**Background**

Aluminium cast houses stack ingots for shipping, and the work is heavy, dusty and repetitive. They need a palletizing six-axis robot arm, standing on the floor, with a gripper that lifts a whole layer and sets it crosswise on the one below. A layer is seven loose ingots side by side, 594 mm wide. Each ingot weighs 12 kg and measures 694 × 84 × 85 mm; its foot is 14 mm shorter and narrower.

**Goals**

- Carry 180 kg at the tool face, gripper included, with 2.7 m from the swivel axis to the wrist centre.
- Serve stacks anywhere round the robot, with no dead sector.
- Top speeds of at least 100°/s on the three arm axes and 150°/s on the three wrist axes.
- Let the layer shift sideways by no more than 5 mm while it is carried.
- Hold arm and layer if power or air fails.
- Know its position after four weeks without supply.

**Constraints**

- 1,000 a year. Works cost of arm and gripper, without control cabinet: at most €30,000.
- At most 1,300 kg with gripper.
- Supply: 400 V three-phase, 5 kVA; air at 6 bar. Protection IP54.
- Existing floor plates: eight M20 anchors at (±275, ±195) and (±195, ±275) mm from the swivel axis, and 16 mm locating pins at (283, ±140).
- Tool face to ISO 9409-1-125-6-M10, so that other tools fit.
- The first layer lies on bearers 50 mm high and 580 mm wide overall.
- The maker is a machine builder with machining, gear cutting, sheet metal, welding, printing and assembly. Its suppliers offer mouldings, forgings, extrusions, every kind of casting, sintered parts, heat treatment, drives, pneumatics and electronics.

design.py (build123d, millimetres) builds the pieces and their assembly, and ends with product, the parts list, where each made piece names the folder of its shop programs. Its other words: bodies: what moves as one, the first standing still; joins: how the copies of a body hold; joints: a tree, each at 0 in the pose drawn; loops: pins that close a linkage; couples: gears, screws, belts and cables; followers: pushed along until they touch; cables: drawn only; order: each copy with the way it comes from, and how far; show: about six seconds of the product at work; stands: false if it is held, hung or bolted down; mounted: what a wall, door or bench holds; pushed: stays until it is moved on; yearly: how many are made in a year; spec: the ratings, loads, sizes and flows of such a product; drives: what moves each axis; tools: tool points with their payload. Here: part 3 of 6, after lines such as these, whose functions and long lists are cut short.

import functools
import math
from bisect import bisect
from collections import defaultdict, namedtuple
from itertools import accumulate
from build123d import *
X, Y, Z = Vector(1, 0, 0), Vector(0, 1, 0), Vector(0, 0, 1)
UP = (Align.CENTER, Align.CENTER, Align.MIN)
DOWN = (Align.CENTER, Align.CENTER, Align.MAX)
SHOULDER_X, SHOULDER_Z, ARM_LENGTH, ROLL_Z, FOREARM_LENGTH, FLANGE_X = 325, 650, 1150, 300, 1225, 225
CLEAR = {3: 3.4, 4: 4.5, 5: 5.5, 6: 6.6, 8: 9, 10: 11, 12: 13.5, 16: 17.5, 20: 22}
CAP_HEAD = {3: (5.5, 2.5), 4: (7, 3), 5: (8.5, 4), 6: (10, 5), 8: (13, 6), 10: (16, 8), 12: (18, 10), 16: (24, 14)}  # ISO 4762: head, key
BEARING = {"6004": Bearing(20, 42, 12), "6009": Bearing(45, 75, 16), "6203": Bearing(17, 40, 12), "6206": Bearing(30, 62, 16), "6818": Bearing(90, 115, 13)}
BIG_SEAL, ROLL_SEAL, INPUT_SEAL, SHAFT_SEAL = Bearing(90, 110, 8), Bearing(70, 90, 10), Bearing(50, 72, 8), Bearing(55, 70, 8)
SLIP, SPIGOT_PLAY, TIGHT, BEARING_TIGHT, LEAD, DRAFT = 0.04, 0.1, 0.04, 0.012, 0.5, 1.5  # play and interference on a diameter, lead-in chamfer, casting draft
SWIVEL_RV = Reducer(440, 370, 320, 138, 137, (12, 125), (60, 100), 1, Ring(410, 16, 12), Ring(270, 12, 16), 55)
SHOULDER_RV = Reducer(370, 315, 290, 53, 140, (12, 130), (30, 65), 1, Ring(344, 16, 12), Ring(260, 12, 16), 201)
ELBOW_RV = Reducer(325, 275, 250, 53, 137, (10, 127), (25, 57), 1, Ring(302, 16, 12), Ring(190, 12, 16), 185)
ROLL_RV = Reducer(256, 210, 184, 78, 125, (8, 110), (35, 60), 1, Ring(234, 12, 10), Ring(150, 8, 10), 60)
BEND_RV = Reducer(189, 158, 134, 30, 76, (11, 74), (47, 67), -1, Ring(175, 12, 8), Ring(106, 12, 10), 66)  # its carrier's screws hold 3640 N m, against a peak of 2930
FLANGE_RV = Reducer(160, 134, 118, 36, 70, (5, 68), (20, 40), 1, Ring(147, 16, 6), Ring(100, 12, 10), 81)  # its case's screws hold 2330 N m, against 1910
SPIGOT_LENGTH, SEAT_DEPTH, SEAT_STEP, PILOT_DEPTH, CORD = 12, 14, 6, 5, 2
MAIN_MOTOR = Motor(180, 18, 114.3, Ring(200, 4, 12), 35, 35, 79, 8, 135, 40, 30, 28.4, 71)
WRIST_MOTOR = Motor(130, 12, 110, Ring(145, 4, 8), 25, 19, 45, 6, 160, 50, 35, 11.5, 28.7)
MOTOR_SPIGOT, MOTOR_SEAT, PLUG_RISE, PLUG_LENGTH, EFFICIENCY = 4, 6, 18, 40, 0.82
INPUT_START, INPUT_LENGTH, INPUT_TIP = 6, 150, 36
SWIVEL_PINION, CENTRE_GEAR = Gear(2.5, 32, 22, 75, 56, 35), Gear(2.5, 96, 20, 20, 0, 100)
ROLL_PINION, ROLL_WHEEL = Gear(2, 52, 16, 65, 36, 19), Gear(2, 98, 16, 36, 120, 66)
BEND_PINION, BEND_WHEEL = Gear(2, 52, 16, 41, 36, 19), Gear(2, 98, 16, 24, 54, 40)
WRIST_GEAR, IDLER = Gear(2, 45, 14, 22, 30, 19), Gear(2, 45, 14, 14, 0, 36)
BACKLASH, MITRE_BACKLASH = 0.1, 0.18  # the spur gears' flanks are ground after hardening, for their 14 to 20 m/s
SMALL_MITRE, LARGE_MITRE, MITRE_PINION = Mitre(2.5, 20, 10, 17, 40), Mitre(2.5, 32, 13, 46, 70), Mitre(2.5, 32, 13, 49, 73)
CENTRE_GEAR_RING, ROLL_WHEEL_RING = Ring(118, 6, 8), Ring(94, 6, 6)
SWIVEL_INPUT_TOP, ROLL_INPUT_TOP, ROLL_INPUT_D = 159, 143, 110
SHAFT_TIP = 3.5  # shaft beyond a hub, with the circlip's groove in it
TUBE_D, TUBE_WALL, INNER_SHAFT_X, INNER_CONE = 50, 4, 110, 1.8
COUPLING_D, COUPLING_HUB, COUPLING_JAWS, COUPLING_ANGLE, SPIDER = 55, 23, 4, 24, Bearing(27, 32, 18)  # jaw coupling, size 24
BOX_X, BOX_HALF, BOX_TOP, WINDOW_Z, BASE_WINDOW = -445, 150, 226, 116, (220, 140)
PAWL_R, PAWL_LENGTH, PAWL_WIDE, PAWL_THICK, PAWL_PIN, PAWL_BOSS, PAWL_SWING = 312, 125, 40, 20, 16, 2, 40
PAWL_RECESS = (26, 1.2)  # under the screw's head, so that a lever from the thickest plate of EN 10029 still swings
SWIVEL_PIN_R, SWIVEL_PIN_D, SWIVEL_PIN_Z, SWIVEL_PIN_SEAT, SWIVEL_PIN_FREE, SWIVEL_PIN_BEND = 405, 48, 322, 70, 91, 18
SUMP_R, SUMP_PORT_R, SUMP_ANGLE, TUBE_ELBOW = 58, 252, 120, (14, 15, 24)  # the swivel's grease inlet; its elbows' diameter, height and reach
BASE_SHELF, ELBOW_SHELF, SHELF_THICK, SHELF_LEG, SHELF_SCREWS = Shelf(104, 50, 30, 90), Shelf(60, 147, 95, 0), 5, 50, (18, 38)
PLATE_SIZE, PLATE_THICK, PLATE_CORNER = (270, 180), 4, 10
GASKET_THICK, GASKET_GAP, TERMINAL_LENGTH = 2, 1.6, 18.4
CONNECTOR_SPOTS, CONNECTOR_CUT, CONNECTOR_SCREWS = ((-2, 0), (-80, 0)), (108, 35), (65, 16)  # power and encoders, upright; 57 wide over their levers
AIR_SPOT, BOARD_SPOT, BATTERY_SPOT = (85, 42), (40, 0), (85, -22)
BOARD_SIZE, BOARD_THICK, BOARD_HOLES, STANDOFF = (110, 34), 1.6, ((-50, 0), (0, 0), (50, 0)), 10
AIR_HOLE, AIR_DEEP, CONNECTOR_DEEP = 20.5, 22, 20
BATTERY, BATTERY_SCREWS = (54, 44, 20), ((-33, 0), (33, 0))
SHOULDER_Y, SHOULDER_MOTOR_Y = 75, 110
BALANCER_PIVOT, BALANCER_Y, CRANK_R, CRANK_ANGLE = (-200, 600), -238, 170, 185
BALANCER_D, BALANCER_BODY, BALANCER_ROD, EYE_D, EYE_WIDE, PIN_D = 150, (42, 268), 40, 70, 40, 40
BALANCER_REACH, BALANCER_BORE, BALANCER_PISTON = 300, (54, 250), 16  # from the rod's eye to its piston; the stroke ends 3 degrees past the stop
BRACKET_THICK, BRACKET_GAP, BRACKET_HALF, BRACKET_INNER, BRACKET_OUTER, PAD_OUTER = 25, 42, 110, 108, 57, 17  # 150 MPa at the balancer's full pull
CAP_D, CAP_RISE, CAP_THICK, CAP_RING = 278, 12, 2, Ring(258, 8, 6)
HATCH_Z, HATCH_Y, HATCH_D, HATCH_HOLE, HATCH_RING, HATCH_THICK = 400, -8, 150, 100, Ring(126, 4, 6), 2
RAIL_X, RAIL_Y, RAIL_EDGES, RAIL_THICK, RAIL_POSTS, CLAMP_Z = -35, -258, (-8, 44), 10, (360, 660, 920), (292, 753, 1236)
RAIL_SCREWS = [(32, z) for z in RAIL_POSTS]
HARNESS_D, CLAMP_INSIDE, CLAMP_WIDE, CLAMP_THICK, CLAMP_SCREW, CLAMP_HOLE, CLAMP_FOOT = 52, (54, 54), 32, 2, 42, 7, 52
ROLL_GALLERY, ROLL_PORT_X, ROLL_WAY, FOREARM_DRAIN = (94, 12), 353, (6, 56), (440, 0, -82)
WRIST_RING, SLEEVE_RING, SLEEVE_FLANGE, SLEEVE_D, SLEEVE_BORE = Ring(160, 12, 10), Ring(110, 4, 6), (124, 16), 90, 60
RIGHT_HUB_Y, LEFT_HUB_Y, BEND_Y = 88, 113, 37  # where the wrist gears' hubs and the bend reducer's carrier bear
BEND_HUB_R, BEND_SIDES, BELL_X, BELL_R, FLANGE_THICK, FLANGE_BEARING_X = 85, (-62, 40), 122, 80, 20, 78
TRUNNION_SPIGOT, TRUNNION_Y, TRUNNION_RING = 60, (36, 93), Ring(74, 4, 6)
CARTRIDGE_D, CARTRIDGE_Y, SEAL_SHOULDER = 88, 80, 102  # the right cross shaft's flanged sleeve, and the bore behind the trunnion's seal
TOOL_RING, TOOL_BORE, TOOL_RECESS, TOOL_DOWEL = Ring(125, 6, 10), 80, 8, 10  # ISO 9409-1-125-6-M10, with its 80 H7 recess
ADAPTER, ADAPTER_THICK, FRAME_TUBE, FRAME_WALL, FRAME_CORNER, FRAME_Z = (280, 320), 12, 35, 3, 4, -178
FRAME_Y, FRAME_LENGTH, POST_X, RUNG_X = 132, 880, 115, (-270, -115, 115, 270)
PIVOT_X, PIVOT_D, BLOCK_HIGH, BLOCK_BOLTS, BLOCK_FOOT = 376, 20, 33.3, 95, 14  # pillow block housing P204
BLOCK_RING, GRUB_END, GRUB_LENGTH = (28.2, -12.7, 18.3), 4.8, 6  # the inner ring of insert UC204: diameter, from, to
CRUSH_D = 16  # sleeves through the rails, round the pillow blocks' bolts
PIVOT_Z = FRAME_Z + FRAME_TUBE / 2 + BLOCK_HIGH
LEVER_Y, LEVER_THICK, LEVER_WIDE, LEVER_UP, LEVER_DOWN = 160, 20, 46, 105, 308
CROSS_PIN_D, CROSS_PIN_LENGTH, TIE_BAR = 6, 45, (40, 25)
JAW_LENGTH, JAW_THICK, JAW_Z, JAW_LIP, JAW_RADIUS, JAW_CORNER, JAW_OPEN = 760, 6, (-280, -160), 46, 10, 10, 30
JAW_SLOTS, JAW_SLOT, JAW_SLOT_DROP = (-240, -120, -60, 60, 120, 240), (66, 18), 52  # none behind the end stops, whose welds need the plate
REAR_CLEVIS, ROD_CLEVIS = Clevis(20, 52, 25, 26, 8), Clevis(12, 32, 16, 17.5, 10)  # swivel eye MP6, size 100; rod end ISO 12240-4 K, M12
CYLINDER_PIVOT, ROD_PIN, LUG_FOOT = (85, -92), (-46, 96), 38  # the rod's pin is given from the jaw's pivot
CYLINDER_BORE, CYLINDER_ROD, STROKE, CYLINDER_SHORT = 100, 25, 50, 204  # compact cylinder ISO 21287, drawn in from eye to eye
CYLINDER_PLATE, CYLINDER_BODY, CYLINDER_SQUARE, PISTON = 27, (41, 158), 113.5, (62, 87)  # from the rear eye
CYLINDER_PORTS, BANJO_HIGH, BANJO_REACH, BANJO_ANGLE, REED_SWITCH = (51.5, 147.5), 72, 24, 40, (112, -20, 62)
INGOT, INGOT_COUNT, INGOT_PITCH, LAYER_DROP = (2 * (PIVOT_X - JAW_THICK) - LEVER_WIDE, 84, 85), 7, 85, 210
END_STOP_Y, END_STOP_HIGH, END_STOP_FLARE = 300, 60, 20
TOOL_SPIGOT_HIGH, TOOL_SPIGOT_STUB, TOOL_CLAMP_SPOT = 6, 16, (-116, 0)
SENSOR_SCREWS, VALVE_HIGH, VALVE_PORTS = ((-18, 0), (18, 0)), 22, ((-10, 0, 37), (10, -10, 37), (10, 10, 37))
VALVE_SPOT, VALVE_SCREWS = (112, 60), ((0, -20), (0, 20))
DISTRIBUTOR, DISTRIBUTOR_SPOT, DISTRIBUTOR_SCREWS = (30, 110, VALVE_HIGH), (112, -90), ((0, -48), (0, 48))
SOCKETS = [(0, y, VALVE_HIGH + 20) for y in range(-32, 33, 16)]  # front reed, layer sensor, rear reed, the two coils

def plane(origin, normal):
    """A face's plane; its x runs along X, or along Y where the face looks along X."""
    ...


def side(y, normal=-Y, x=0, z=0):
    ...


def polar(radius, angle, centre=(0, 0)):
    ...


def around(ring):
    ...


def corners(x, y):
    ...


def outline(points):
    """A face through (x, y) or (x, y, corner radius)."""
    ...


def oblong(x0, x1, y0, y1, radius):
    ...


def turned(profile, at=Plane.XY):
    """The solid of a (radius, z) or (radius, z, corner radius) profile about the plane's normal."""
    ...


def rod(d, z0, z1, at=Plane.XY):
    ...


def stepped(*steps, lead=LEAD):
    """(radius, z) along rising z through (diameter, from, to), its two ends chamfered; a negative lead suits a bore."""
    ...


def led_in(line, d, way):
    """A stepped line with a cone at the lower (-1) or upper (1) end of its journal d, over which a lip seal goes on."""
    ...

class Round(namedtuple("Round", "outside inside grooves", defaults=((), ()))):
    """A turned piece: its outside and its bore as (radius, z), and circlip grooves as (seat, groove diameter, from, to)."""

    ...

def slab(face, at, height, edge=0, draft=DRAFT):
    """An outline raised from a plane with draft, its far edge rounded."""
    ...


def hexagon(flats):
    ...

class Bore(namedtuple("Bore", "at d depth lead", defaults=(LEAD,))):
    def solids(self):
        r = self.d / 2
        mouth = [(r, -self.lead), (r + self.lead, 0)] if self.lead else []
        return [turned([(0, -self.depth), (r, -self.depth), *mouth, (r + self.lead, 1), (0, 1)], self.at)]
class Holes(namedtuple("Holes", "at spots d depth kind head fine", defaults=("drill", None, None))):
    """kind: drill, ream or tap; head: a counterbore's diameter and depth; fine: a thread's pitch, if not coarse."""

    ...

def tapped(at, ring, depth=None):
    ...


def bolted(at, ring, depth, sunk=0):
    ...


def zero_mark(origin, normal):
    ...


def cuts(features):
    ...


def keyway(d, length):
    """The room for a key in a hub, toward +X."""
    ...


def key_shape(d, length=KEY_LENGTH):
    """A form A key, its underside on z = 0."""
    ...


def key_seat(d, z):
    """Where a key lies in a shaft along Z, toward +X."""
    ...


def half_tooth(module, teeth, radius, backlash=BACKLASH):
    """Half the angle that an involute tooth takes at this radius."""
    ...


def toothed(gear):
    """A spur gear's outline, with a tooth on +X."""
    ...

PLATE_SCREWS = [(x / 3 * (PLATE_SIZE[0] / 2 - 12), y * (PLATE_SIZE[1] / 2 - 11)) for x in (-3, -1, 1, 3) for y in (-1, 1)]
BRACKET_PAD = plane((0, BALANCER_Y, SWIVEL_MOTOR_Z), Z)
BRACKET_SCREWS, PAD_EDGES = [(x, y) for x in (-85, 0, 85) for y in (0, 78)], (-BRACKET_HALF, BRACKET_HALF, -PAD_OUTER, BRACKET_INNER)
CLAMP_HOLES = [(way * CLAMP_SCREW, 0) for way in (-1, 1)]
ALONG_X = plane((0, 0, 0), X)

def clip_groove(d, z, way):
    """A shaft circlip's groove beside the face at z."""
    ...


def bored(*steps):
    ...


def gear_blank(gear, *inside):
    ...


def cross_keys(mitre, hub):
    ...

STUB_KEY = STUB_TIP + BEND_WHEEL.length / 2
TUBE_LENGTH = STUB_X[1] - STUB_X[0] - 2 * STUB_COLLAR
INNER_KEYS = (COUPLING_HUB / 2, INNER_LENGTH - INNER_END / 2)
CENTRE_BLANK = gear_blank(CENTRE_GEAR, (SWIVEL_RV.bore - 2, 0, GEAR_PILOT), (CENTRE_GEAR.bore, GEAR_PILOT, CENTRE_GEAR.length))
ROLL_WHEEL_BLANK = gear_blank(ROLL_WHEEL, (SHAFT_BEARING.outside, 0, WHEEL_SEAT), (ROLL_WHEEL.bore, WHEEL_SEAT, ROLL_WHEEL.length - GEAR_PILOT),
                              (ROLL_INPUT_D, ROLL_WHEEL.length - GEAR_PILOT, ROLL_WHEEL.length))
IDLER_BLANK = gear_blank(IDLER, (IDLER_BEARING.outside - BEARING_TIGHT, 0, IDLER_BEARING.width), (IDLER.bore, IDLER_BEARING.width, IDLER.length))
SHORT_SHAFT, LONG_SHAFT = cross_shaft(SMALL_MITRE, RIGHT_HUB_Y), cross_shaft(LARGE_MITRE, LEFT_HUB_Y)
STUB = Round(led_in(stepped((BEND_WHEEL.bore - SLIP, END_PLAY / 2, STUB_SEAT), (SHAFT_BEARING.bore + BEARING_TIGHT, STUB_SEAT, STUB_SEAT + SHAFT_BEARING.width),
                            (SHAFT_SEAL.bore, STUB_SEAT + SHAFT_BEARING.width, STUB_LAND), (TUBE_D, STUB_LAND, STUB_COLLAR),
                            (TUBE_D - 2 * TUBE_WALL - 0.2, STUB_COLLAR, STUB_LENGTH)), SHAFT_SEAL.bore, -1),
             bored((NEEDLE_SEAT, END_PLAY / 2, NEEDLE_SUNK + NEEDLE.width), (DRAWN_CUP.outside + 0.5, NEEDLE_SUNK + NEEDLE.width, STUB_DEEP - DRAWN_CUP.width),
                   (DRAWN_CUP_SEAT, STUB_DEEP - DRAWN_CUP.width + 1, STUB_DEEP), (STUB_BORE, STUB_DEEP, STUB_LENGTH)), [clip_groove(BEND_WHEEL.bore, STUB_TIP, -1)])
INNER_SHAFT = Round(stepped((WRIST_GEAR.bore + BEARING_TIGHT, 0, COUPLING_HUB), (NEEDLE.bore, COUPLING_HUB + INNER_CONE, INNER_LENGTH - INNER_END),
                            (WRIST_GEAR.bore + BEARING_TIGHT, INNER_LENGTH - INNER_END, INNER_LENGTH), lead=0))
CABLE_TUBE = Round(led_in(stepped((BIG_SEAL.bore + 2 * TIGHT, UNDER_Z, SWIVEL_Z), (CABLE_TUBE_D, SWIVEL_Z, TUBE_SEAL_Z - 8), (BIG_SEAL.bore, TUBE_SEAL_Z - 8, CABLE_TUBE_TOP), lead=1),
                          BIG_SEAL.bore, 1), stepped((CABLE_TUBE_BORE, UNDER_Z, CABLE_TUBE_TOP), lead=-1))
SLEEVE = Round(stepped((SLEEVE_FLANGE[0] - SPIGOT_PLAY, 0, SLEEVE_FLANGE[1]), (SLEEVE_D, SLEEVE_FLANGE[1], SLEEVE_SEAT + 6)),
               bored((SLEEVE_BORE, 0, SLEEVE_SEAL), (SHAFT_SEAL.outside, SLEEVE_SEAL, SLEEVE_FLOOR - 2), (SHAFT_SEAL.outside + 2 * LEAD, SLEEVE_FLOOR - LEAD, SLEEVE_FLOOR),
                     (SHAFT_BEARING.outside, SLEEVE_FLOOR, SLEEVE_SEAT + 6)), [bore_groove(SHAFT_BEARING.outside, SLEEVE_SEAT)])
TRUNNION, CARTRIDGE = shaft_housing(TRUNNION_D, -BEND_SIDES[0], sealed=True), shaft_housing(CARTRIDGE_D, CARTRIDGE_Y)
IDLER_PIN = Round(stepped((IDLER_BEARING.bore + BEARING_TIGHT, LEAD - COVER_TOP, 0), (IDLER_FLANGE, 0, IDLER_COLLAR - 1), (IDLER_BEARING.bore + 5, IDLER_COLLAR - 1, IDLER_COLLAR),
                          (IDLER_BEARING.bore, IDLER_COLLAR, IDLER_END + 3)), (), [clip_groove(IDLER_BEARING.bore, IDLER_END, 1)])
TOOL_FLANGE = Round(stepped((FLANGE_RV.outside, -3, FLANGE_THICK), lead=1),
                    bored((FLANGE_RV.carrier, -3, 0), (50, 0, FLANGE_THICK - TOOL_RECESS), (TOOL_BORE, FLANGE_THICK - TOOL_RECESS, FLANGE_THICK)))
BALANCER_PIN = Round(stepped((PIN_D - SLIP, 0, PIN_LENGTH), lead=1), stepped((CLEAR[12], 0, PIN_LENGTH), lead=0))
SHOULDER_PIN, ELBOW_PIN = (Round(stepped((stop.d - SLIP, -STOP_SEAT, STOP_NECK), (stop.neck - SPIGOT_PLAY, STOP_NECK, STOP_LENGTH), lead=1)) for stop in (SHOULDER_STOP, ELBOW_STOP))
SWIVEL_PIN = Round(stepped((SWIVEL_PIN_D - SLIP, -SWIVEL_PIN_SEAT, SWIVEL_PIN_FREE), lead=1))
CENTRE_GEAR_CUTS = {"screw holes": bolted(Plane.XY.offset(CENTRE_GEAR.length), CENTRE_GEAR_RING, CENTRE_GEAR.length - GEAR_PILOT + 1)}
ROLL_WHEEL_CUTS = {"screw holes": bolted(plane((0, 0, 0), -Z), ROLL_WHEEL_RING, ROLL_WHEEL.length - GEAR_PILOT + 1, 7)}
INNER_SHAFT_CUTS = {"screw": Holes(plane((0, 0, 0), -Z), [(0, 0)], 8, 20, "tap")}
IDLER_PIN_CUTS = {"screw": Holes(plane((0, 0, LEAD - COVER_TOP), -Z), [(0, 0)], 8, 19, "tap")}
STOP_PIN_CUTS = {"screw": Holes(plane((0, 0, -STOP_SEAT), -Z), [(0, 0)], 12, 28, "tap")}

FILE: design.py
SWIVEL_PIN_CUTS = {"screw": STOP_PIN_CUTS["screw"]._replace(at=plane((0, 0, -SWIVEL_PIN_SEAT), -Z))}
SLEEVE_CUTS = {"screw holes": bolted(plane((0, 0, 0), -Z), SLEEVE_RING, SLEEVE_FLANGE[1] + 1)}
TRUNNION_CUTS = {"screw holes": bolted(Plane.XY.offset(TRUNNION_Y[1]), TRUNNION_RING, TRUNNION_Y[1] + BEND_SIDES[0] + 1, 7)}
CARTRIDGE_CUTS = {"screw holes": bolted(Plane.XY.offset(TRUNNION_Y[1]), TRUNNION_RING, TRUNNION_Y[1] - CARTRIDGE_Y + 1, 7)}
TOOL_FACE = Plane.XY.offset(FLANGE_THICK)
TOOL_FLANGE_CUTS = {"carrier screws": bolted(TOOL_FACE, FLANGE_RV.carrier_ring, FLANGE_THICK + 1, 11), "tool screws": tapped(TOOL_FACE, TOOL_RING, FLANGE_THICK + 7),
                    "dowel hole": Holes(TOOL_FACE, [(TOOL_RING.circle / 2, 0)], TOOL_DOWEL, 12, "ream")}
FLANGE_MARK = zero_mark((FLANGE_RV.outside / 2, 0, FLANGE_THICK / 2), X)


def turned_piece(shape, features=None, key=None, keys=()):
    with BuildPart() as piece:
        revolve(shape.section(), Axis.Z)
        if features:
            add(cuts(features), mode=Mode.SUBTRACT)
        for z in keys:
            add(key_seat(key, z) * key_shape(key), mode=Mode.SUBTRACT)
    return piece.part


def spur_gear(gear, blank=None, features=None):
    """A gear without a blank of its own has a plain bore and a keyway."""
    with BuildPart() as piece:
        extrude(toothed(gear), gear.width, dir=Z)
        if gear.hub:
            Cylinder(gear.hub / 2, gear.length, align=UP)
        add(turned([(0, 0), *(blank or gear_blank(gear)).inside, (0, gear.length)]), mode=Mode.SUBTRACT)
        if not blank:
            add(keyway(gear.bore, gear.length), mode=Mode.SUBTRACT)
        if features:
            add(cuts(features), mode=Mode.SUBTRACT)
    return piece.part


def make_swivel_pinion():
    return spur_gear(SWIVEL_PINION)


def make_centre_gear():
    return spur_gear(CENTRE_GEAR, CENTRE_BLANK, CENTRE_GEAR_CUTS)


def make_roll_pinion():
    return spur_gear(ROLL_PINION)


def make_roll_wheel():
    return spur_gear(ROLL_WHEEL, ROLL_WHEEL_BLANK, ROLL_WHEEL_CUTS)


def make_bend_pinion():
    return spur_gear(BEND_PINION)


def make_bend_wheel():
    return spur_gear(BEND_WHEEL)


def make_wrist_gear():
    return spur_gear(WRIST_GEAR)


def make_idler_gear():
    return spur_gear(IDLER, IDLER_BLANK)


def make_short_cross_shaft():
    return turned_piece(SHORT_SHAFT, key=WRIST_GEAR.bore, keys=cross_keys(SMALL_MITRE, RIGHT_HUB_Y))


def make_long_cross_shaft():
    return turned_piece(LONG_SHAFT, key=WRIST_GEAR.bore, keys=cross_keys(LARGE_MITRE, LEFT_HUB_Y))


def make_shaft_end():
    return turned_piece(STUB, key=BEND_WHEEL.bore, keys=[STUB_KEY])


def make_shaft_tube():
    with BuildPart() as tube:
        Cylinder(TUBE_D / 2, TUBE_LENGTH, align=UP)
        Hole(TUBE_D / 2 - TUBE_WALL)
    return tube.part


def make_inner_shaft():
    return turned_piece(INNER_SHAFT, INNER_SHAFT_CUTS, WRIST_GEAR.bore, INNER_KEYS)


def make_cable_tube():
    return turned_piece(CABLE_TUBE)


def make_bearing_sleeve():
    return turned_piece(SLEEVE, SLEEVE_CUTS)


def make_trunnion():
    return turned_piece(TRUNNION, TRUNNION_CUTS)


def make_shaft_cartridge():
    return turned_piece(CARTRIDGE, CARTRIDGE_CUTS)


def make_idler_pin():
    return turned_piece(IDLER_PIN, IDLER_PIN_CUTS)


def make_tool_flange():
    return turned_piece(TOOL_FLANGE, {**TOOL_FLANGE_CUTS, "zero mark": FLANGE_MARK})


def make_balancer_pin():
    return turned_piece(BALANCER_PIN)


def make_swivel_stop_pin():
    return turned_piece(SWIVEL_PIN, SWIVEL_PIN_CUTS)


def make_shoulder_stop_pin():
    return turned_piece(SHOULDER_PIN, STOP_PIN_CUTS)


def make_elbow_stop_pin():
    return turned_piece(ELBOW_PIN, STOP_PIN_CUTS)


# ================================================================ plate and sheet pieces of the arm
BRACKET_EYE = (BALANCER_PIVOT[0], BALANCER_PIVOT[1] - BRACKET_PAD.origin.Z - BRACKET_THICK)
BRACKET_CUTS = {"pin seat": Bore(plane((*BRACKET_EYE, BRACKET_THICK), Z), PIN_D, BRACKET_THICK + 1)}
RAIL_CUTS = {"clamp screws": Holes(Plane.XY.offset(RAIL_THICK), [(way * CLAMP_SCREW, z) for z in CLAMP_Z for way in (-1, 1)], 6, RAIL_THICK + 3, "tap")}
PAWL_CUTS = {"pivot": Holes(Plane.XY.offset(PAWL_THICK), [(0, 0)], PAWL_PIN, PAWL_THICK + 1, "ream", PAWL_RECESS)}
PLATE_FACE = Plane.XY.offset(PLATE_THICK)
PLATE_CUTS = {
    "connector screws": Holes(PLATE_FACE, [(x + v, y + u) for x, y in CONNECTOR_SPOTS for u, v in corners(*CONNECTOR_SCREWS)], 4, PLATE_THICK + 2, "tap"),
    "battery screws": Holes(PLATE_FACE, [(BATTERY_SPOT[0] + v, BATTERY_SPOT[1] + u) for u, v in BATTERY_SCREWS], 4, PLATE_THICK + 2, "tap"),
    "standoffs": Holes(PLATE_FACE, [(BOARD_SPOT[0] + v, BOARD_SPOT[1] + u) for u, v in BOARD_HOLES], 3, PLATE_THICK + 2, "tap"),
}


def make_stop_lever():
    with BuildPart() as lever:
        with BuildSketch():
            SlotCenterPoint((PAWL_LENGTH / 2, 0), (PAWL_LENGTH, 0), PAWL_WIDE)
        extrude(amount=PAWL_THICK)
        add(cuts(PAWL_CUTS), mode=Mode.SUBTRACT)
    return lever.part


def make_bracket_foot():
    with BuildPart() as foot:
        extrude(oblong(-BRACKET_HALF, BRACKET_HALF, -BRACKET_OUTER, BRACKET_INNER, 15), BRACKET_THICK)
        with Locations(*BRACKET_SCREWS):
            Hole(CLEAR[16] / 2)
    return foot.part


def make_bracket_cheek():
    (x, y), half = BRACKET_EYE, BRACKET_HALF - 8
    with BuildPart() as plate:
        extrude(outline([(-half, 0), (half, 0), (half, 25, 8), (x + 14, 100, 20), (x + 48, y + 39, 37), (x - 39, y + 39, 37), (x - 76, 30, 40)]), BRACKET_THICK)
        add(cuts(BRACKET_CUTS), mode=Mode.SUBTRACT)
    return plate.part


CAP_LINE = [(0, 0), (CAP_D / 2 - 52, 0), (CAP_D / 2 - 22, CAP_RISE), (CAP_D / 2, CAP_RISE)]


def make_elbow_cap():
    shift = CAP_THICK * math.tan(math.atan2(CAP_RISE, CAP_LINE[2][0] - CAP_LINE[1][0]) / 2)
    outer = [(r + shift * (0 < r < CAP_D / 2), z - CAP_THICK) for r, z in CAP_LINE]
    with BuildPart() as cap:
        revolve(Plane.XZ * outline(CAP_LINE + outer[::-1]), Axis.Z)
        with Locations(*around(CAP_RING)):
            Hole(CLEAR[CAP_RING.screw] / 2)
    return cap.part


def make_arm_hatch():
    with BuildPart() as hatch:
        Cylinder(HATCH_D / 2, HATCH_THICK, align=UP)
        with Locations(*around(HATCH_RING)):
            Hole(CLEAR[HATCH_RING.screw] / 2)
    return hatch.part


def make_harness_rail():
    with BuildPart() as rail:
        with BuildSketch():
            add(oblong(*RAIL_EDGES, CLAMP_Z[0], CLAMP_Z[-1], 5))
            with Locations(*[(0, z) for z in CLAMP_Z]):
                RectangleRounded(2 * CLAMP_SCREW + 22, CLAMP_WIDE + 6, 6)
            with Locations(*RAIL_SCREWS):
                Circle(CLEAR[8] / 2, mode=Mode.SUBTRACT)
        extrude(amount=RAIL_THICK)
        add(cuts(RAIL_CUTS), mode=Mode.SUBTRACT)
    return rail.part


def make_harness_clamp():
    t, inner = CLAMP_THICK, CLAMP_INSIDE[0] / 2
    half = [(inner, CLAMP_INSIDE[1], t), (inner, 0, 2 * t), (CLAMP_FOOT, 0), (CLAMP_FOOT, t), (inner + t, t, t), (inner + t, CLAMP_INSIDE[1] + t, 2 * t)]
    with BuildPart() as clamp:
        extrude(Plane.XZ * outline(half + [(-x, *rest) for x, *rest in half[::-1]]), CLAMP_WIDE / 2, both=True)
        with Locations(*CLAMP_HOLES):
            Hole(CLAMP_HOLE / 2)
    return clamp.part


def shelf_cuts(shelf):
    return {"clamp screws": Holes(Plane((shelf.clamp, 0, 0), x_dir=X.rotate(Axis.Z, shelf.turn), z_dir=Z), CLAMP_HOLES, 6, SHELF_THICK + 3, "tap")}


def clamp_shelf(shelf):
    """Its top lies on z = 0, and its leg hangs from x = 0."""
    t, (apart, drop) = SHELF_THICK, SHELF_SCREWS
    with BuildPart() as bracket:
        extrude(Plane.XZ * outline([(0, 0, 2 * t), (0, -SHELF_LEG), (t, -SHELF_LEG), (t, -t, t), (shelf.long, -t), (shelf.long, 0)]), shelf.wide / 2, both=True)
        with BuildSketch(Plane.YZ):
            with Locations((-apart, -drop), (apart, -drop)):
                Circle(CLAMP_HOLE / 2)
        extrude(amount=t, mode=Mode.SUBTRACT)
        add(cuts(shelf_cuts(shelf)), mode=Mode.SUBTRACT)
    return bracket.part


def make_base_shelf():
    return clamp_shelf(BASE_SHELF)


def make_elbow_shelf():
    return clamp_shelf(ELBOW_SHELF)


def make_connector_plate():
    with BuildPart() as plate:
        with BuildSketch():
            RectangleRounded(*PLATE_SIZE, PLATE_CORNER)
            with Locations(*CONNECTOR_SPOTS):  # cut-outs for size 24B bulkhead housings
                RectangleRounded(*CONNECTOR_CUT, 2, rotation=90, mode=Mode.SUBTRACT)
            with Locations(AIR_SPOT):
                Circle(AIR_HOLE / 2, mode=Mode.SUBTRACT)
            with Locations(*PLATE_SCREWS):
                Circle(CLEAR[6] / 2, mode=Mode.SUBTRACT)
        extrude(amount=PLATE_THICK)
        add(cuts(PLATE_CUTS), mode=Mode.SUBTRACT)
    return plate.part


def make_plate_gasket():
    with BuildPart() as gasket:
        with BuildSketch():
            RectangleRounded(*PLATE_SIZE, PLATE_CORNER)
            RectangleRounded(*BASE_WINDOW, PLATE_CORNER, mode=Mode.SUBTRACT)
            with Locations(*PLATE_SCREWS):
                Circle(CLEAR[6] / 2, mode=Mode.SUBTRACT)
        extrude(amount=GASKET_THICK)
    return gasket.part


def make_battery_board():
    with BuildPart() as board:
        Box(*BOARD_SIZE, BOARD_THICK, align=UP)
        with Locations(*BOARD_HOLES):
            Hole(1.6)
    return board.part


# ================================================================ gripper
ADAPTER_FACE = Plane.XY.offset(ADAPTER_THICK)
ADAPTER_CUTS = {"spigot hole": Holes(ADAPTER_FACE, [(0, 0)], TOOL_SPIGOT_STUB, ADAPTER_THICK + 1, "ream"),
                "dowel hole": Holes(ADAPTER_FACE, [(TOOL_RING.circle / 2, 0)], TOOL_DOWEL, ADAPTER_THICK + 1, "ream"),
                "valve screws": Holes(plane((*VALVE_SPOT, ADAPTER_THICK), Z), VALVE_SCREWS, 4, ADAPTER_THICK + 2, "tap"),
                "distributor screws": Holes(plane((*DISTRIBUTOR_SPOT, ADAPTER_THICK), Z), DISTRIBUTOR_SCREWS, 4, ADAPTER_THICK + 2, "tap"),
                "clamp screw": Holes(ADAPTER_FACE, [TOOL_CLAMP_SPOT], 6, ADAPTER_THICK + 2, "tap")}
TOOL_SPIGOT = Round(stepped((TOOL_SPIGOT_STUB + TIGHT, 1 - ADAPTER_THICK, 0), (TOOL_BORE - SLIP, 0, TOOL_SPIGOT_HIGH)))  # for the recess of ISO 9409-1-125-6-M10
CROSS_PIN_Y = LEVER_Y + LEVER_THICK / 2
JAW_SHAFT_HALF = LEVER_Y + LEVER_THICK + 5
LEVER_CUTS = {"shaft hole": Holes(Plane.XY.offset(LEVER_THICK), [(0, 0)], PIVOT_D + 0.5, LEVER_THICK + 1),
              "pin hole": Holes(plane((LEVER_WIDE / 2, 0, LEVER_THICK / 2), X), [(0, 0)], CROSS_PIN_D, LEVER_WIDE + 1)}
JAW_SHAFT_CUTS = {"pin holes": Holes(plane((PIVOT_D / 2, 0, 0), X), [(0, -CROSS_PIN_Y), (0, CROSS_PIN_Y)], CROSS_PIN_D, PIVOT_D + 1)}
BLOCK_SPOTS = [(way * PIVOT_X + k * BLOCK_BOLTS / 2, 0) for way in (1, -1) for k in (-1, 1)]
FRAME_RAIL_CUTS = {"block bolts": Holes(Plane.XY.offset(FRAME_TUBE / 2), BLOCK_SPOTS, CRUSH_D, FRAME_TUBE + 1)}
RUNG_CUTS = {"sensor screws": Holes(plane((0, 0, -FRAME_TUBE / 2), -Z), SENSOR_SCREWS, 3, FRAME_WALL + 2, "tap")}
RUNG_LENGTH, POST_LENGTH = 2 * FRAME_Y - FRAME_TUBE, -FRAME_Z - FRAME_TUBE / 2 - ADAPTER_THICK


def square_tube(length, features=None):
    with BuildPart() as tube:
        with BuildSketch(Plane.YZ):
            RectangleRounded(FRAME_TUBE, FRAME_TUBE, FRAME_CORNER)
            RectangleRounded(FRAME_TUBE - 2 * FRAME_WALL, FRAME_TUBE - 2 * FRAME_WALL, FRAME_CORNER - FRAME_WALL, mode=Mode.SUBTRACT)
        extrude(amount=length / 2, both=True)
        if features:
            add(cuts(features), mode=Mode.SUBTRACT)
    return tube.part


def make_frame_rail():
    return square_tube(FRAME_LENGTH, FRAME_RAIL_CUTS)


def make_frame_rung():
    return square_tube(RUNG_LENGTH, RUNG_CUTS)


def make_frame_post():
    return square_tube(POST_LENGTH)


def make_adapter_plate():
    with BuildPart() as plate:
        with BuildSketch():
            RectangleRounded(*ADAPTER, 12)
            with Locations(*around(TOOL_RING)):  # ISO 9409-1-125-6-M10
                Circle(CLEAR[TOOL_RING.screw] / 2, mode=Mode.SUBTRACT)
        extrude(amount=ADAPTER_THICK)
        add(cuts(ADAPTER_CUTS), mode=Mode.SUBTRACT)
    return plate.part


def make_tool_spigot():
    return turned_piece(TOOL_SPIGOT)


LUG_CUTS = {"pin holes": Holes(Plane.XY.offset(REAR_CLEVIS.lug), [(way * CYLINDER_PIVOT[0], CYLINDER_PIVOT[1]) for way in (-1, 1)], REAR_CLEVIS.pin, REAR_CLEVIS.lug + 1, "ream")}
ROD_LUG_CUTS = {"pin hole": Holes(Plane.XY.offset(ROD_CLEVIS.lug), [ROD_PIN], ROD_CLEVIS.pin, ROD_CLEVIS.lug + 1, "ream")}


def make_cylinder_lug():
    """The two cylinders push against each other through it; its foot keeps the weld clear of the tool's screws."""
    (x, y), rim = CYLINDER_PIVOT, REAR_CLEVIS.pin + 2
    half = [(LUG_FOOT, -ADAPTER_THICK), (x + rim, y + rim / 2, rim - 1), (x + rim, y - rim, rim - 1)]
    with BuildPart() as lug:
        extrude(outline(half + [(-u, *rest) for u, *rest in half[::-1]]), REAR_CLEVIS.lug)
        add(cuts(LUG_CUTS), mode=Mode.SUBTRACT)
    return lug.part


def make_rod_lug():
    (x, y), rim, face, top = ROD_PIN, ROD_CLEVIS.eye / 2, -TIE_BAR[0] / 2, LEVER_UP + TIE_BAR[1] / 2
    with BuildPart() as lug:
        extrude(outline([(face, top), (x - rim, top, rim), (x - rim, y - rim, rim), (face, y - rim, 6)]), ROD_CLEVIS.lug)
        add(cuts(ROD_LUG_CUTS), mode=Mode.SUBTRACT)
    return lug.part


def make_tie_bar():
    with BuildPart() as bar:
        Box(*TIE_BAR, 2 * LEVER_Y)
    return bar.part


def make_jaw_lever():
    half, top, hook = LEVER_WIDE / 2, LEVER_UP + LEVER_WIDE / 2, -LEVER_WIDE / 2 - JAW_LIP + 8
    with BuildPart() as lever:
        extrude(outline([(half, top, JAW_CORNER), (-half, top, JAW_CORNER), (-half, JAW_Z[0], 4), (hook, JAW_Z[0]), (hook, -LEVER_DOWN + 8, 6), (half, -LEVER_DOWN, 26)]), LEVER_THICK)
        add(cuts(LEVER_CUTS), mode=Mode.SUBTRACT)
    return lever.part


def make_jaw_plate():
    """Its back lies on x = 0; the lip at its foot carries the ingots' ends."""
    (low, top), t = JAW_Z, JAW_THICK
    with BuildPart() as jaw:
        extrude(Plane.XZ * outline([(0, top), (-t, top), (-t, low + t, JAW_RADIUS), (-JAW_LIP, low + t), (-JAW_LIP, low), (0, low, JAW_RADIUS + t)]), JAW_LENGTH / 2, both=True)
        fillet(jaw.faces().sort_by(Axis.Z)[-1].edges().filter_by(Axis.X), JAW_CORNER)
        with BuildSketch(Plane.YZ):
            with Locations(*[(y, top - JAW_SLOT_DROP) for y in JAW_SLOTS]):
                SlotOverall(*JAW_SLOT, rotation=90)
        extrude(amount=-t, mode=Mode.SUBTRACT)
    return jaw.part


def make_end_stop():
    """It stands in the jaw's angle, its corner cut clear of the bend."""
    wide, corner = JAW_LIP - JAW_THICK, JAW_RADIUS + 1
    with BuildPart() as stop:
        extrude(outline([(-corner, 0), (0, corner), (0, END_STOP_HIGH), (-wide / 2, END_STOP_HIGH, 6), (-wide, END_STOP_HIGH / 3, 6), (-wide, 0)]), JAW_THICK)
    return stop.part


def make_jaw_shaft():
    with BuildPart() as shaft:
        Cylinder(PIVOT_D / 2, 2 * JAW_SHAFT_HALF)
        add(cuts(JAW_SHAFT_CUTS), mode=Mode.SUBTRACT)
    return shaft.part


def make_crush_sleeve():
    with BuildPart() as sleeve:
        Cylinder(CRUSH_D / 2, FRAME_TUBE)
        Hole(CLEAR[10] / 2)
    return sleeve.part


# ================================================================ bought: cycloidal reducers, z from the carrier's face
# Their sizes are those of their torque class, not of one catalogue number
REDUCERS = dict(swivel=SWIVEL_RV, shoulder=SHOULDER_RV, elbow=ELBOW_RV, roll=ROLL_RV, bend=BEND_RV, flange=FLANGE_RV)
BOLTED_THROUGH = (ROLL_RV, BEND_RV)
# An O-ring in the carrier's face keeps the grease from the screw holes, or closes round screws that stand in it. The flange's carrier is shut.
FACE_RING = {rv: rv.carrier_ring.circle + (15 if rv in BOLTED_THROUGH else -35) for rv in REDUCERS.values() if rv is not FLANGE_RV}


def o_ring_seat(rv):
    """The O-ring's bore and its place on the case's spigot."""
    return rv.spigot - 1.5 * CORD, rv.flange[rv.seat > 0] + rv.seat * SPIGOT_LENGTH / 2

def make_reducer_case(rv):
    (z0, z1), (f0, f1), slim = rv.case, rv.flange, rv.spigot - 10
    if rv.seat > 0:
        steps = [(slim, z0, f0), (rv.outside, f0, f1), (rv.spigot - SPIGOT_PLAY, f1, f1 + SPIGOT_LENGTH), (slim, f1 + SPIGOT_LENGTH, z1)]
    else:
        steps = [(slim, z0, f0 - SPIGOT_LENGTH), (rv.spigot - SPIGOT_PLAY, f0 - SPIGOT_LENGTH, f0), (rv.outside, f0, f1), (slim, f1, z1)]
    bore, z = o_ring_seat(rv)
    inside = stepped((rv.carrier, z0, f0 + 0.05), (rv.carrier - 6, f0 + 0.05, f1 - 0.05), (rv.carrier, f1 - 0.05, z1), lead=0)  # the main bearings' shoulder
    holes = {"screws": bolted(Plane.XY.offset(f1), rv.case_ring, f1 - f0 + 1)}
    if rv is SHOULDER_RV:
        holes["grease ways"] = Holes(Plane.XY.offset(rv.length + 4), corners(60, 60), 50, 4)
        tip, steps[-1] = INPUT_LENGTH + INPUT_START - SHOULDER_MOTOR_Y + SHOULDER_Y, (slim, f1 + SPIGOT_LENGTH, rv.length + 4)
        inside[-1:] = [(inside[-1][0], rv.length + 1), (24, rv.length + 1), (24, tip - 8), (INPUT_TIP / 2 + 0.05, tip - 8), (INPUT_TIP / 2 + 0.05, rv.length + 1), (0, rv.length + 1), (0, rv.length + 4)]
    shape = Round(stepped(*steps, lead=1), inside, [(rv.spigot, bore, z - 0.7 * CORD, z + 0.7 * CORD)])
    return turned_piece(shape, holes)


def carrier_holes(rv):
    """The roll and bend carriers are bolted through; the others are tapped."""
    if rv in BOLTED_THROUGH:
        return bolted(Plane.XY.offset(rv.length), rv.carrier_ring, rv.length + 1, 11)
    return tapped(plane((0, 0, 0), -Z), rv.carrier_ring)


def make_reducer_carrier(rv):
    (f0, f1), d = rv.flange, rv.carrier - SPIGOT_PLAY
    inside = stepped((rv.bore, 0, f0), (rv.bore + 8, f0, f1), (rv.bore, f1, rv.length), lead=0)
    if rv in (BEND_RV, FLANGE_RV):
        inside = [(0, 0), (0, 8), (rv.bore / 2, 8), *inside[1:]]
    groove = [(FACE_RING[rv] / 2 + u * CORD, v * CORD) for u, v in ((0, 0), (0, 0.75), (1.4, 0.75), (1.4, 0)) if rv in FACE_RING]
    return turned_piece(Round(groove + stepped((d, 0, f0), (d - 6, f0, f1), (d, f1, rv.length)), inside), {"screws": carrier_holes(rv)})


def input_journal(rv, z0, z1):
    """An input gear where it runs in the carrier's own bearings."""
    f0, f1 = rv.flange[0] + 0.05, rv.flange[1] - 0.05
    return [(rv.bore - 2 - SLIP, z0, f0), (rv.bore + 7.9, f0, f1), (rv.bore - 2 - SLIP, f1, z1)]


SWIVEL_INPUT_HOLES = tapped(Plane.XY.offset(SWIVEL_INPUT_TOP), CENTRE_GEAR_RING)
ROLL_INPUT_HOLES = tapped(Plane.XY.offset(ROLL_INPUT_TOP), ROLL_WHEEL_RING)
CARRIER_X = FLANGE_X - FLANGE_THICK


def make_swivel_input():
    start = SWIVEL_RV.flange[0] - 20
    return turned_piece(Round(stepped(*input_journal(SWIVEL_RV, start, SWIVEL_INPUT_TOP)), bored((CENTRE_GEAR.bore, start, SWIVEL_INPUT_TOP))), {"screws": SWIVEL_INPUT_HOLES})


def make_roll_input():
    """Its journal reaches through the carrier into the forearm's seal; its other end holds the bend shaft's."""
    tip, start, neck, floor = -ROLL_GALLERY[1] - ROLL_SEAL.width - 4, ROLL_RV.flange[0] - 20, ROLL_RV.length + 1, ROLL_INPUT_TOP - SHAFT_SEAL.width
    outside = led_in(stepped((ROLL_SEAL.bore, tip, start), *input_journal(ROLL_RV, start, neck), (ROLL_INPUT_D - SLIP, neck, ROLL_INPUT_TOP)), ROLL_SEAL.bore, -1)
    return turned_piece(Round(outside, bored((SLEEVE_BORE, tip, floor), (SHAFT_SEAL.outside, floor, ROLL_INPUT_TOP))), {"screws": ROLL_INPUT_HOLES})


def make_main_input():
    """It sits on the motor's shaft, keyed, and is drawn on by a long screw."""
    socket = MAIN_MOTOR.shaft_length - INPUT_START + 2
    shape = Round(led_in(stepped((INPUT_SEAL.bore, 0, socket + 10), (INPUT_TIP, socket + 10, INPUT_LENGTH)), INPUT_SEAL.bore, 1),
                  bored((MAIN_MOTOR.shaft, 0, socket), (CLEAR[8], socket, INPUT_LENGTH - 10), (15, INPUT_LENGTH - 10, INPUT_LENGTH)))
    with BuildPart() as gear:
        revolve(shape.section(), Axis.Z)
        add(keyway(MAIN_MOTOR.shaft, socket - 2), mode=Mode.SUBTRACT)
    return gear.part


def make_bend_input():
    d, end = WRIST_GEAR.bore, BEND_RV.length + WRIST_GEAR.length
    shape = Round(stepped(*input_journal(BEND_RV, 20, BEND_RV.length), (d - SLIP, BEND_RV.length, end + SHAFT_TIP)), (), [clip_groove(d, end, 1)])
    return turned_piece(shape, key=d, keys=[end - WRIST_GEAR.length / 2])


def make_flange_input():
    d, ball = WRIST_GEAR.bore, BEARING["6206"]
    collar, back, web = (CARRIER_X - x for x in (FLANGE_BEARING_X + ball.width, SMALL_MITRE.back, SMALL_MITRE.web))
    shape = Round(stepped(*input_journal(FLANGE_RV, 12, collar), (ball.bore + BEARING_TIGHT, collar, back), (d - SLIP, back, web + SHAFT_TIP)), (), [clip_groove(d, web, 1)])
    return turned_piece(shape, key=d, keys=[(back + web) / 2])


def make_mitre_gear(mitre, hub):
    """z from the apex toward the hub. The teeth are those of the spur gear on the back cone, drawn toward the apex."""
    m, r, slant = mitre.module, mitre.module * mitre.teeth / 2, math.sqrt(0.5)
    cone = r / slant
    inner = 1 - mitre.face / cone

    def flank(way, scale):
        spots = [polar(cone + h, way * half_tooth(m, mitre.teeth / slant, cone + h, MITRE_BACKLASH)) for h in (-1.5 * m, 0, m)]
        return [Vector(u * slant, v, 2 * r - u * slant) * scale for u, v in spots]

    def profile(scale):
        rise, fall = flank(-1, scale), flank(1, scale)[::-1]
        return Wire([Edge.make_three_point_arc(*rise), Edge.make_line(rise[-1], fall[0]), Edge.make_three_point_arc(*fall), Edge.make_line(fall[-1], rise[0])])

    toe, heel = (((r - 1.25 * m * slant) * scale, (r + 1.25 * m * slant) * scale) for scale in (inner - 0.01, 1.01))
    front = [(toe[0] - 2, mitre.web)] + [(toe[0] - 2, toe[1])] * (mitre.web > toe[1])
    back = max(mitre.web + 8, heel[1] + 3)
    with BuildPart() as gear:
        add(turned([(hub.bore / 2, mitre.web), *front, toe, heel, (heel[0] - 1, back), (hub.hub / 2, back), (hub.hub / 2, mitre.back), (hub.bore / 2, mitre.back)]))
        with PolarLocations(0, mitre.teeth):
            add(Solid.make_loft([profile(1), profile(inner)], ruled=True))
        add(keyway(hub.bore, mitre.back), mode=Mode.SUBTRACT)
    return gear.part


COUPLING_SCREW = Holes(plane((COUPLING_D / 2, 0, -(SPIDER.width + COUPLING_HUB) / 2), X), [(0, 0)], 6, (COUPLING_D - WRIST_MOTOR.shaft) / 2, "tap")  # over the key


def coupling_jaws(turn):
    """The jaws of one hub, from the end."""
    with BuildSketch() as jaws:
        with PolarLocations(0, COUPLING_JAWS, turn * 90 / COUPLING_JAWS):
            Polygon((0, 0), polar(COUPLING_D, -COUPLING_ANGLE / 2), polar(COUPLING_D, COUPLING_ANGLE / 2), align=None)
        Circle(COUPLING_D / 2, mode=Mode.INTERSECT)
        Circle(SPIDER.outside / 2, mode=Mode.SUBTRACT)
    return jaws.sketch


def make_coupling_hub():
    """z from the middle of the coupling."""
    face = -SPIDER.width / 2
    with BuildPart() as hub:
        add(rod(COUPLING_D, face - COUPLING_HUB, face))
        extrude(Plane.XY.offset(face) * coupling_jaws(1), SPIDER.width - 2)
        Hole(WRIST_MOTOR.shaft / 2)
        add([Pos(0, 0, face - COUPLING_HUB) * keyway(WRIST_MOTOR.shaft, COUPLING_HUB), *COUPLING_SCREW.solids()], mode=Mode.SUBTRACT)
    return hub.part


def make_coupling_spider():
    with BuildPart() as spider:
        Cylinder(COUPLING_D / 2 - 1, SPIDER.width)
        Hole(SPIDER.bore / 2)
        for turn in (-1, 1):
            extrude(coupling_jaws(turn), SPIDER.width, both=True, mode=Mode.SUBTRACT)
    return spider.part


# ================================================================ bought: servo motors, z from the flange face to the encoder
def motor_plugs(motor):
    """Where the power lead and the encoder lead leave their plugs, both toward +z."""
    return (motor.square / 2 + PLUG_RISE, 0, motor.stator), (0.3 * motor.square + 10, 0, motor.stator + motor.brake + motor.encoder)


def make_stator(motor):
    half, across = motor.square / 2, motor.ring.circle - CAP_HEAD[motor.ring.screw][0] - 6
    with BuildPart() as stator:
        with BuildSketch():
            Rectangle(motor.square, motor.square)
            Circle(motor.ring.circle / 2 + 1.2 * motor.ring.screw, mode=Mode.INTERSECT)
            with Locations(*around(motor.ring)):
                Circle(CLEAR[motor.ring.screw] / 2, mode=Mode.SUBTRACT)
        extrude(amount=motor.plate)
        with BuildSketch(Plane.XY.offset(motor.plate)):
            Rectangle(motor.square - 4, motor.square - 4)
            Rectangle(across, across, rotation=45, mode=Mode.INTERSECT)
            fillet(vertices(), 6)
            with PolarLocations(half - 2, 3, 90, 270):  # cooling ribs
                with GridLocations(0, 11, 1, round(motor.square / 38)):
                    Rectangle(8, 5, mode=Mode.SUBTRACT)
        extrude(amount=motor.stator - motor.plate)
        Cylinder((motor.spigot - SLIP) / 2, MOTOR_SPIGOT, align=DOWN)
        with Locations((half + 2, 0, motor.stator - PLUG_LENGTH + 8)):
            Box(14, 38, 38)
        with Locations(motor_plugs(motor)[0]):
            Cylinder(15, PLUG_LENGTH + 8, align=DOWN)
        Hole((motor.shaft + 6) / 2 + 0.03)
        add(rod(0.55 * motor.square + 1.5, motor.plate + 7.9, motor.stator - 11.9), mode=Mode.SUBTRACT)
    return stator.part


def shaft_end_hole(motor):
    return Holes(plane((0, 0, -motor.shaft_length), -Z), [(0, 0)], motor.end_screw, 2.5 * motor.end_screw, "tap")


def make_rotor(motor):
    journal, end = motor.shaft + 6, motor.stator + motor.brake + motor.encoder - 10
    shape = Round(stepped((motor.shaft - 0.02, -motor.shaft_length, -INPUT_START), (journal, -INPUT_START, motor.plate + 8), (0.55 * motor.square, motor.plate + 8, motor.stator - 12),
                          (journal, motor.stator - 12, motor.stator + 4), (0.6 * motor.square, motor.stator + 4, motor.stator + 12), (12, motor.stator + 12, end - 3), (40, end - 3, end)))
    with BuildPart() as rotor:  # shaft, magnet drum, brake disc and code disc
        revolve(shape.section(), Axis.Z)
        add(key_seat(motor.shaft, -(motor.shaft_length + INPUT_START) / 2) * key_shape(motor.shaft, motor.shaft_length - 13))
        add(shaft_end_hole(motor).solids(), mode=Mode.SUBTRACT)
    return rotor.part


def make_brake(motor):
    with BuildPart() as brake:
        Cylinder(0.46 * motor.square, motor.brake, align=UP)
        fillet(brake.edges().sort_by(Axis.Z)[-1], 6)
        Cylinder(0.3 * motor.square + 2, 12.3, align=UP, mode=Mode.SUBTRACT)
        Hole(8)
    return brake.part


def make_encoder(motor):
    with BuildPart() as encoder:
        Cylinder(0.3 * motor.square, motor.encoder, align=UP)
        fillet(encoder.edges().sort_by(Axis.Z)[-1], 5)
        with Locations((motor_plugs(motor)[1][0] - 4, 0, 4)):
            Box(26, 20, motor.encoder - 4, align=UP)
        Cylinder(0.3 * motor.square - 8, motor.encoder - 5, align=UP, mode=Mode.SUBTRACT)
    return encoder.part


# ================================================================ bought: balancer and air cylinders, along x from an eye about z
def eye(outside, bore, wide, reach):
    with BuildPart() as part:
        with BuildSketch():
            Circle(outside / 2)
            with Locations((reach / 2, 0)):
                Rectangle(abs(reach), 0.7 * outside)
            Circle(bore / 2, mode=Mode.SUBTRACT)
        extrude(amount=wide / 2, both=True)
    return part.part


def make_balancer_body():
    (x0, x1), r = BALANCER_BODY, BALANCER_D / 2
    with BuildPart() as tube:
        add(turned([(0, x0), (r, x0, 22), (r, x1 - 42, 10), (r - 26, x1, 6), (0, x1)], ALONG_X))
        add(eye(EYE_D, PIN_D, EYE_WIDE, x0 + 5))
        add([rod(80.1, *BALANCER_BORE, ALONG_X), rod(BALANCER_ROD + 0.1, BALANCER_BORE[0], x1, ALONG_X)], mode=Mode.SUBTRACT)
    return tube.part


def make_balancer_rod():
    with BuildPart() as piston:
        add([rod(BALANCER_ROD - 1, -40, -30, ALONG_X), rod(BALANCER_ROD, -BALANCER_REACH, -40, ALONG_X), rod(80, -BALANCER_REACH, BALANCER_PISTON - BALANCER_REACH, ALONG_X)])
        add(eye(EYE_D, PIN_D, EYE_WIDE, -38))
    return piston.part


BANJOS = [Plane((x, 0, BANJO_HIGH), x_dir=Z, z_dir=X.rotate(Axis.Z, BANJO_ANGLE)) for x in CYLINDER_PORTS]


def make_cylinder_body():
    (x0, x1), half, cap = CYLINDER_BODY, CYLINDER_SQUARE / 2, PISTON[0] - CYLINDER_BODY[0]
    with BuildPart() as barrel:
        with BuildSketch(ALONG_X.offset(CYLINDER_PLATE)):
            RectangleRounded(CYLINDER_SQUARE - 3, CYLINDER_SQUARE - 3, 12)
            with PolarLocations(half, 2):  # slots for switches
                with GridLocations(0, 40, 1, 2):
                    Rectangle(10, 5, mode=Mode.SUBTRACT)
        extrude(amount=x1 - CYLINDER_PLATE)
        for x in (x0, x1 - cap):
            extrude(ALONG_X.offset(x) * oblong(-half, half, -half, half, 12), cap)
        add(eye(REAR_CLEVIS.eye, REAR_CLEVIS.pin, REAR_CLEVIS.wide, x0))
        for banjo in BANJOS:  # piloted check valves, which keep the jaws shut if the air fails
            add([rod(16, half - BANJO_HIGH - 1, 16, plane(banjo.origin, Z)), rod(14, 0, BANJO_REACH, banjo)])
        with Locations(REED_SWITCH):
            Box(28, 7, 8, align=DOWN)
        add([rod(CYLINDER_BORE + 0.1, PISTON[0], PISTON[1] + STROKE, ALONG_X), rod(CYLINDER_ROD + 0.1, PISTON[0], x1, ALONG_X)], mode=Mode.SUBTRACT)
    return barrel.part


STROKE_USED = math.dist(CYLINDER_PIVOT, (PIVOT_X + ROD_PIN[0], PIVOT_Z + ROD_PIN[1])) - CYLINDER_SHORT  # the jaws meet the ingots before the stroke ends


def make_cylinder_rod():
    back, front, end = (x - CYLINDER_SHORT for x in (*PISTON, CYLINDER_BODY[1] + 10))
    with BuildPart() as piston:
        add([rod(CYLINDER_BORE, back, front, ALONG_X), rod(CYLINDER_ROD, back, end, ALONG_X), rod(ROD_CLEVIS.pin, back, -ROD_CLEVIS.pin, ALONG_X)])
        add(eye(ROD_CLEVIS.eye, ROD_CLEVIS.pin, ROD_CLEVIS.wide, -ROD_CLEVIS.eye / 2 - 1))
        extrude(ALONG_X.offset(end) * hexagon(18), 6)  # the rod end's lock nut
    return piston.part


def make_block_housing():
    """About z, its foot toward -y."""
    with BuildPart() as housing:
        with BuildSketch(side(-BLOCK_HIGH, Y)):
            RectangleRounded(127, 38, 11)
            with Locations((-BLOCK_BOLTS / 2, 0), (BLOCK_BOLTS / 2, 0)):
                SlotOverall(18, 13, mode=Mode.SUBTRACT)
        extrude(amount=BLOCK_FOOT)
        with BuildSketch():
            Circle(32)
            Polygon((-35, 7 - BLOCK_HIGH), (35, 7 - BLOCK_HIGH), (31, 0), (-31, 0), align=None)
        extrude(amount=13, both=True)
        Hole(BLOCK_RING[0] / 2 + 0.05)
        Cylinder(18.05, 8.1, mode=Mode.SUBTRACT)
        add([rod(43, way * 8.5, way * 13) for way in (-1, 1)], mode=Mode.SUBTRACT)
    return housing.part


GRUB_HOLE = Holes(side(PIVOT_D / 2 + GRUB_LENGTH, Y, 0, BLOCK_RING[2] - GRUB_END), [(0, 0)], 6, GRUB_LENGTH + 1, "tap")


def make_block_ring():
    with BuildPart() as ring:
        add(rod(*BLOCK_RING))
        Cylinder(18, 8)
        Hole(PIVOT_D / 2)
        add(GRUB_HOLE.solids(), mode=Mode.SUBTRACT)
    return ring.part


def make_set_screw(d):
    with BuildPart() as screw:
        Cylinder(d / 2, d, align=DOWN)
        chamfer(screw.edges().sort_by(Axis.Z)[0], 0.6)
        extrude(hexagon(d / 2), -0.39 * d, mode=Mode.SUBTRACT)
    return screw.part


def make_valve():
    with BuildPart() as valve:
        Box(35, 70, VALVE_HIGH, align=UP)
        with Locations((0, -55, 0), (0, 55, 0)):  # the two coils
            Box(28, 40, VALVE_HIGH + 26, align=UP)
        with Locations(*VALVE_PORTS):
            Cylinder(6, 16, align=DOWN)
        with Locations(*VALVE_SCREWS):
            Hole(CLEAR[4] / 2)
    return valve.part


def make_distributor():
    with BuildPart() as box:
        Box(*DISTRIBUTOR, align=UP)
        fillet(box.edges().filter_by(Axis.Z), 4)
        with Locations(*SOCKETS):  # with their plugs in
            Cylinder(5, SOCKETS[0][2] - VALVE_HIGH, align=DOWN)
        with Locations(*DISTRIBUTOR_SCREWS):
            Hole(CLEAR[4] / 2)
    return box.part


def make_layer_sensor():
    with BuildPart() as sensor:
        Box(50, 20, 6, align=UP)
        Box(22, 20, 36, align=UP)
        with Locations(*SENSOR_SCREWS):
            Hole(CLEAR[3] / 2)
    return sensor.part


def make_ingot():
    length, wide, high = INGOT
    with BuildPart() as ingot:
        with BuildSketch():
            RectangleRounded(length - 14, wide - 14, 8)
        with BuildSketch(Plane.XY.offset(high)):
            RectangleRounded(length, wide, 8)
        loft()
        chamfer(ingot.faces().sort_by(Axis.Z)[0].edges(), 4)
    return ingot.part


# ================================================================ bought: electrical and small parts
def make_tube_elbow():
    d, high, reach = TUBE_ELBOW
    with BuildPart() as elbow:
        extrude(hexagon(d + 1), 6)
        add([rod(10, -8, 0), rod(d, 0, high + d / 2), rod(d - 1, 0, reach, plane((0, 0, high), X))])
        add([rod(6, -8, high + 4), rod(8, 5, reach, plane((0, 0, high), X)), rod(5, 0, 5, plane((0, 0, high), X))], mode=Mode.SUBTRACT)
    return elbow.part


def make_connector():
    with BuildPart() as housing:
        with BuildSketch():
            RectangleRounded(140, 43, 4)
            with Locations(*corners(*CONNECTOR_SCREWS)):
                Circle(CLEAR[4] / 2, mode=Mode.SUBTRACT)
        extrude(amount=4)
        extrude(oblong(-59, 59, -21, 21, 5), 29)
        Box(CONNECTOR_CUT[0] - 4, CONNECTOR_CUT[1] - 2, CONNECTOR_DEEP, align=DOWN)
        with PolarLocations(0, 2):  # a locking lever at each end: two cheeks on pins, and a grip
            add(rod(8, -26, 26, side(0, Y, 42, 12)))
            add([slab(outline([(32, 6, 4), (52, 6, 4), (76, 40), (76, 50), (32, 38, 6)]), side(y), 3, draft=0) for y in (28.5, -25.5)])
            add(slab(oblong(71, 76, -27, 27, 1), Plane.XY.offset(40), 8, draft=0))
        with Locations((0, 0, 29)):
            Box(*CONNECTOR_CUT, 12, align=DOWN, mode=Mode.SUBTRACT)
    return housing.part


def make_air_inlet():
    with BuildPart() as union:
        extrude(hexagon(24), 16)
        Cylinder(10, AIR_DEEP, align=DOWN)
        Hole(5)
    return union.part


def make_battery_pack():
    with BuildPart() as pack:
        Box(78, 20, 4, align=UP)
        Box(*BATTERY, align=UP)
        with Locations(*BATTERY_SCREWS):
            Hole(CLEAR[4] / 2)
    return pack.part


def make_standoff():
    with BuildPart() as standoff:
        extrude(hexagon(5.5), STANDOFF)
        Cylinder(1.5, PLATE_THICK, align=DOWN)
        add(rod(3, STANDOFF - 7, STANDOFF), mode=Mode.SUBTRACT)
    return standoff.part


def make_screw(d, length):
    head, key = CAP_HEAD[d]
    with BuildPart() as screw:
        Cylinder(head / 2, d, align=UP)
        Cylinder(d / 2, length, align=DOWN)
        chamfer([screw.edges().sort_by(Axis.Z)[k] for k in (0, -1)], 0.1 * d)
        extrude(Plane.XY.offset(0.45 * d) * hexagon(key), d, mode=Mode.SUBTRACT)
    return screw.part


def make_nut(d, flats, high):
    with BuildPart() as nut:
        extrude(hexagon(flats), high)
        Hole(d / 2)
    return nut.part
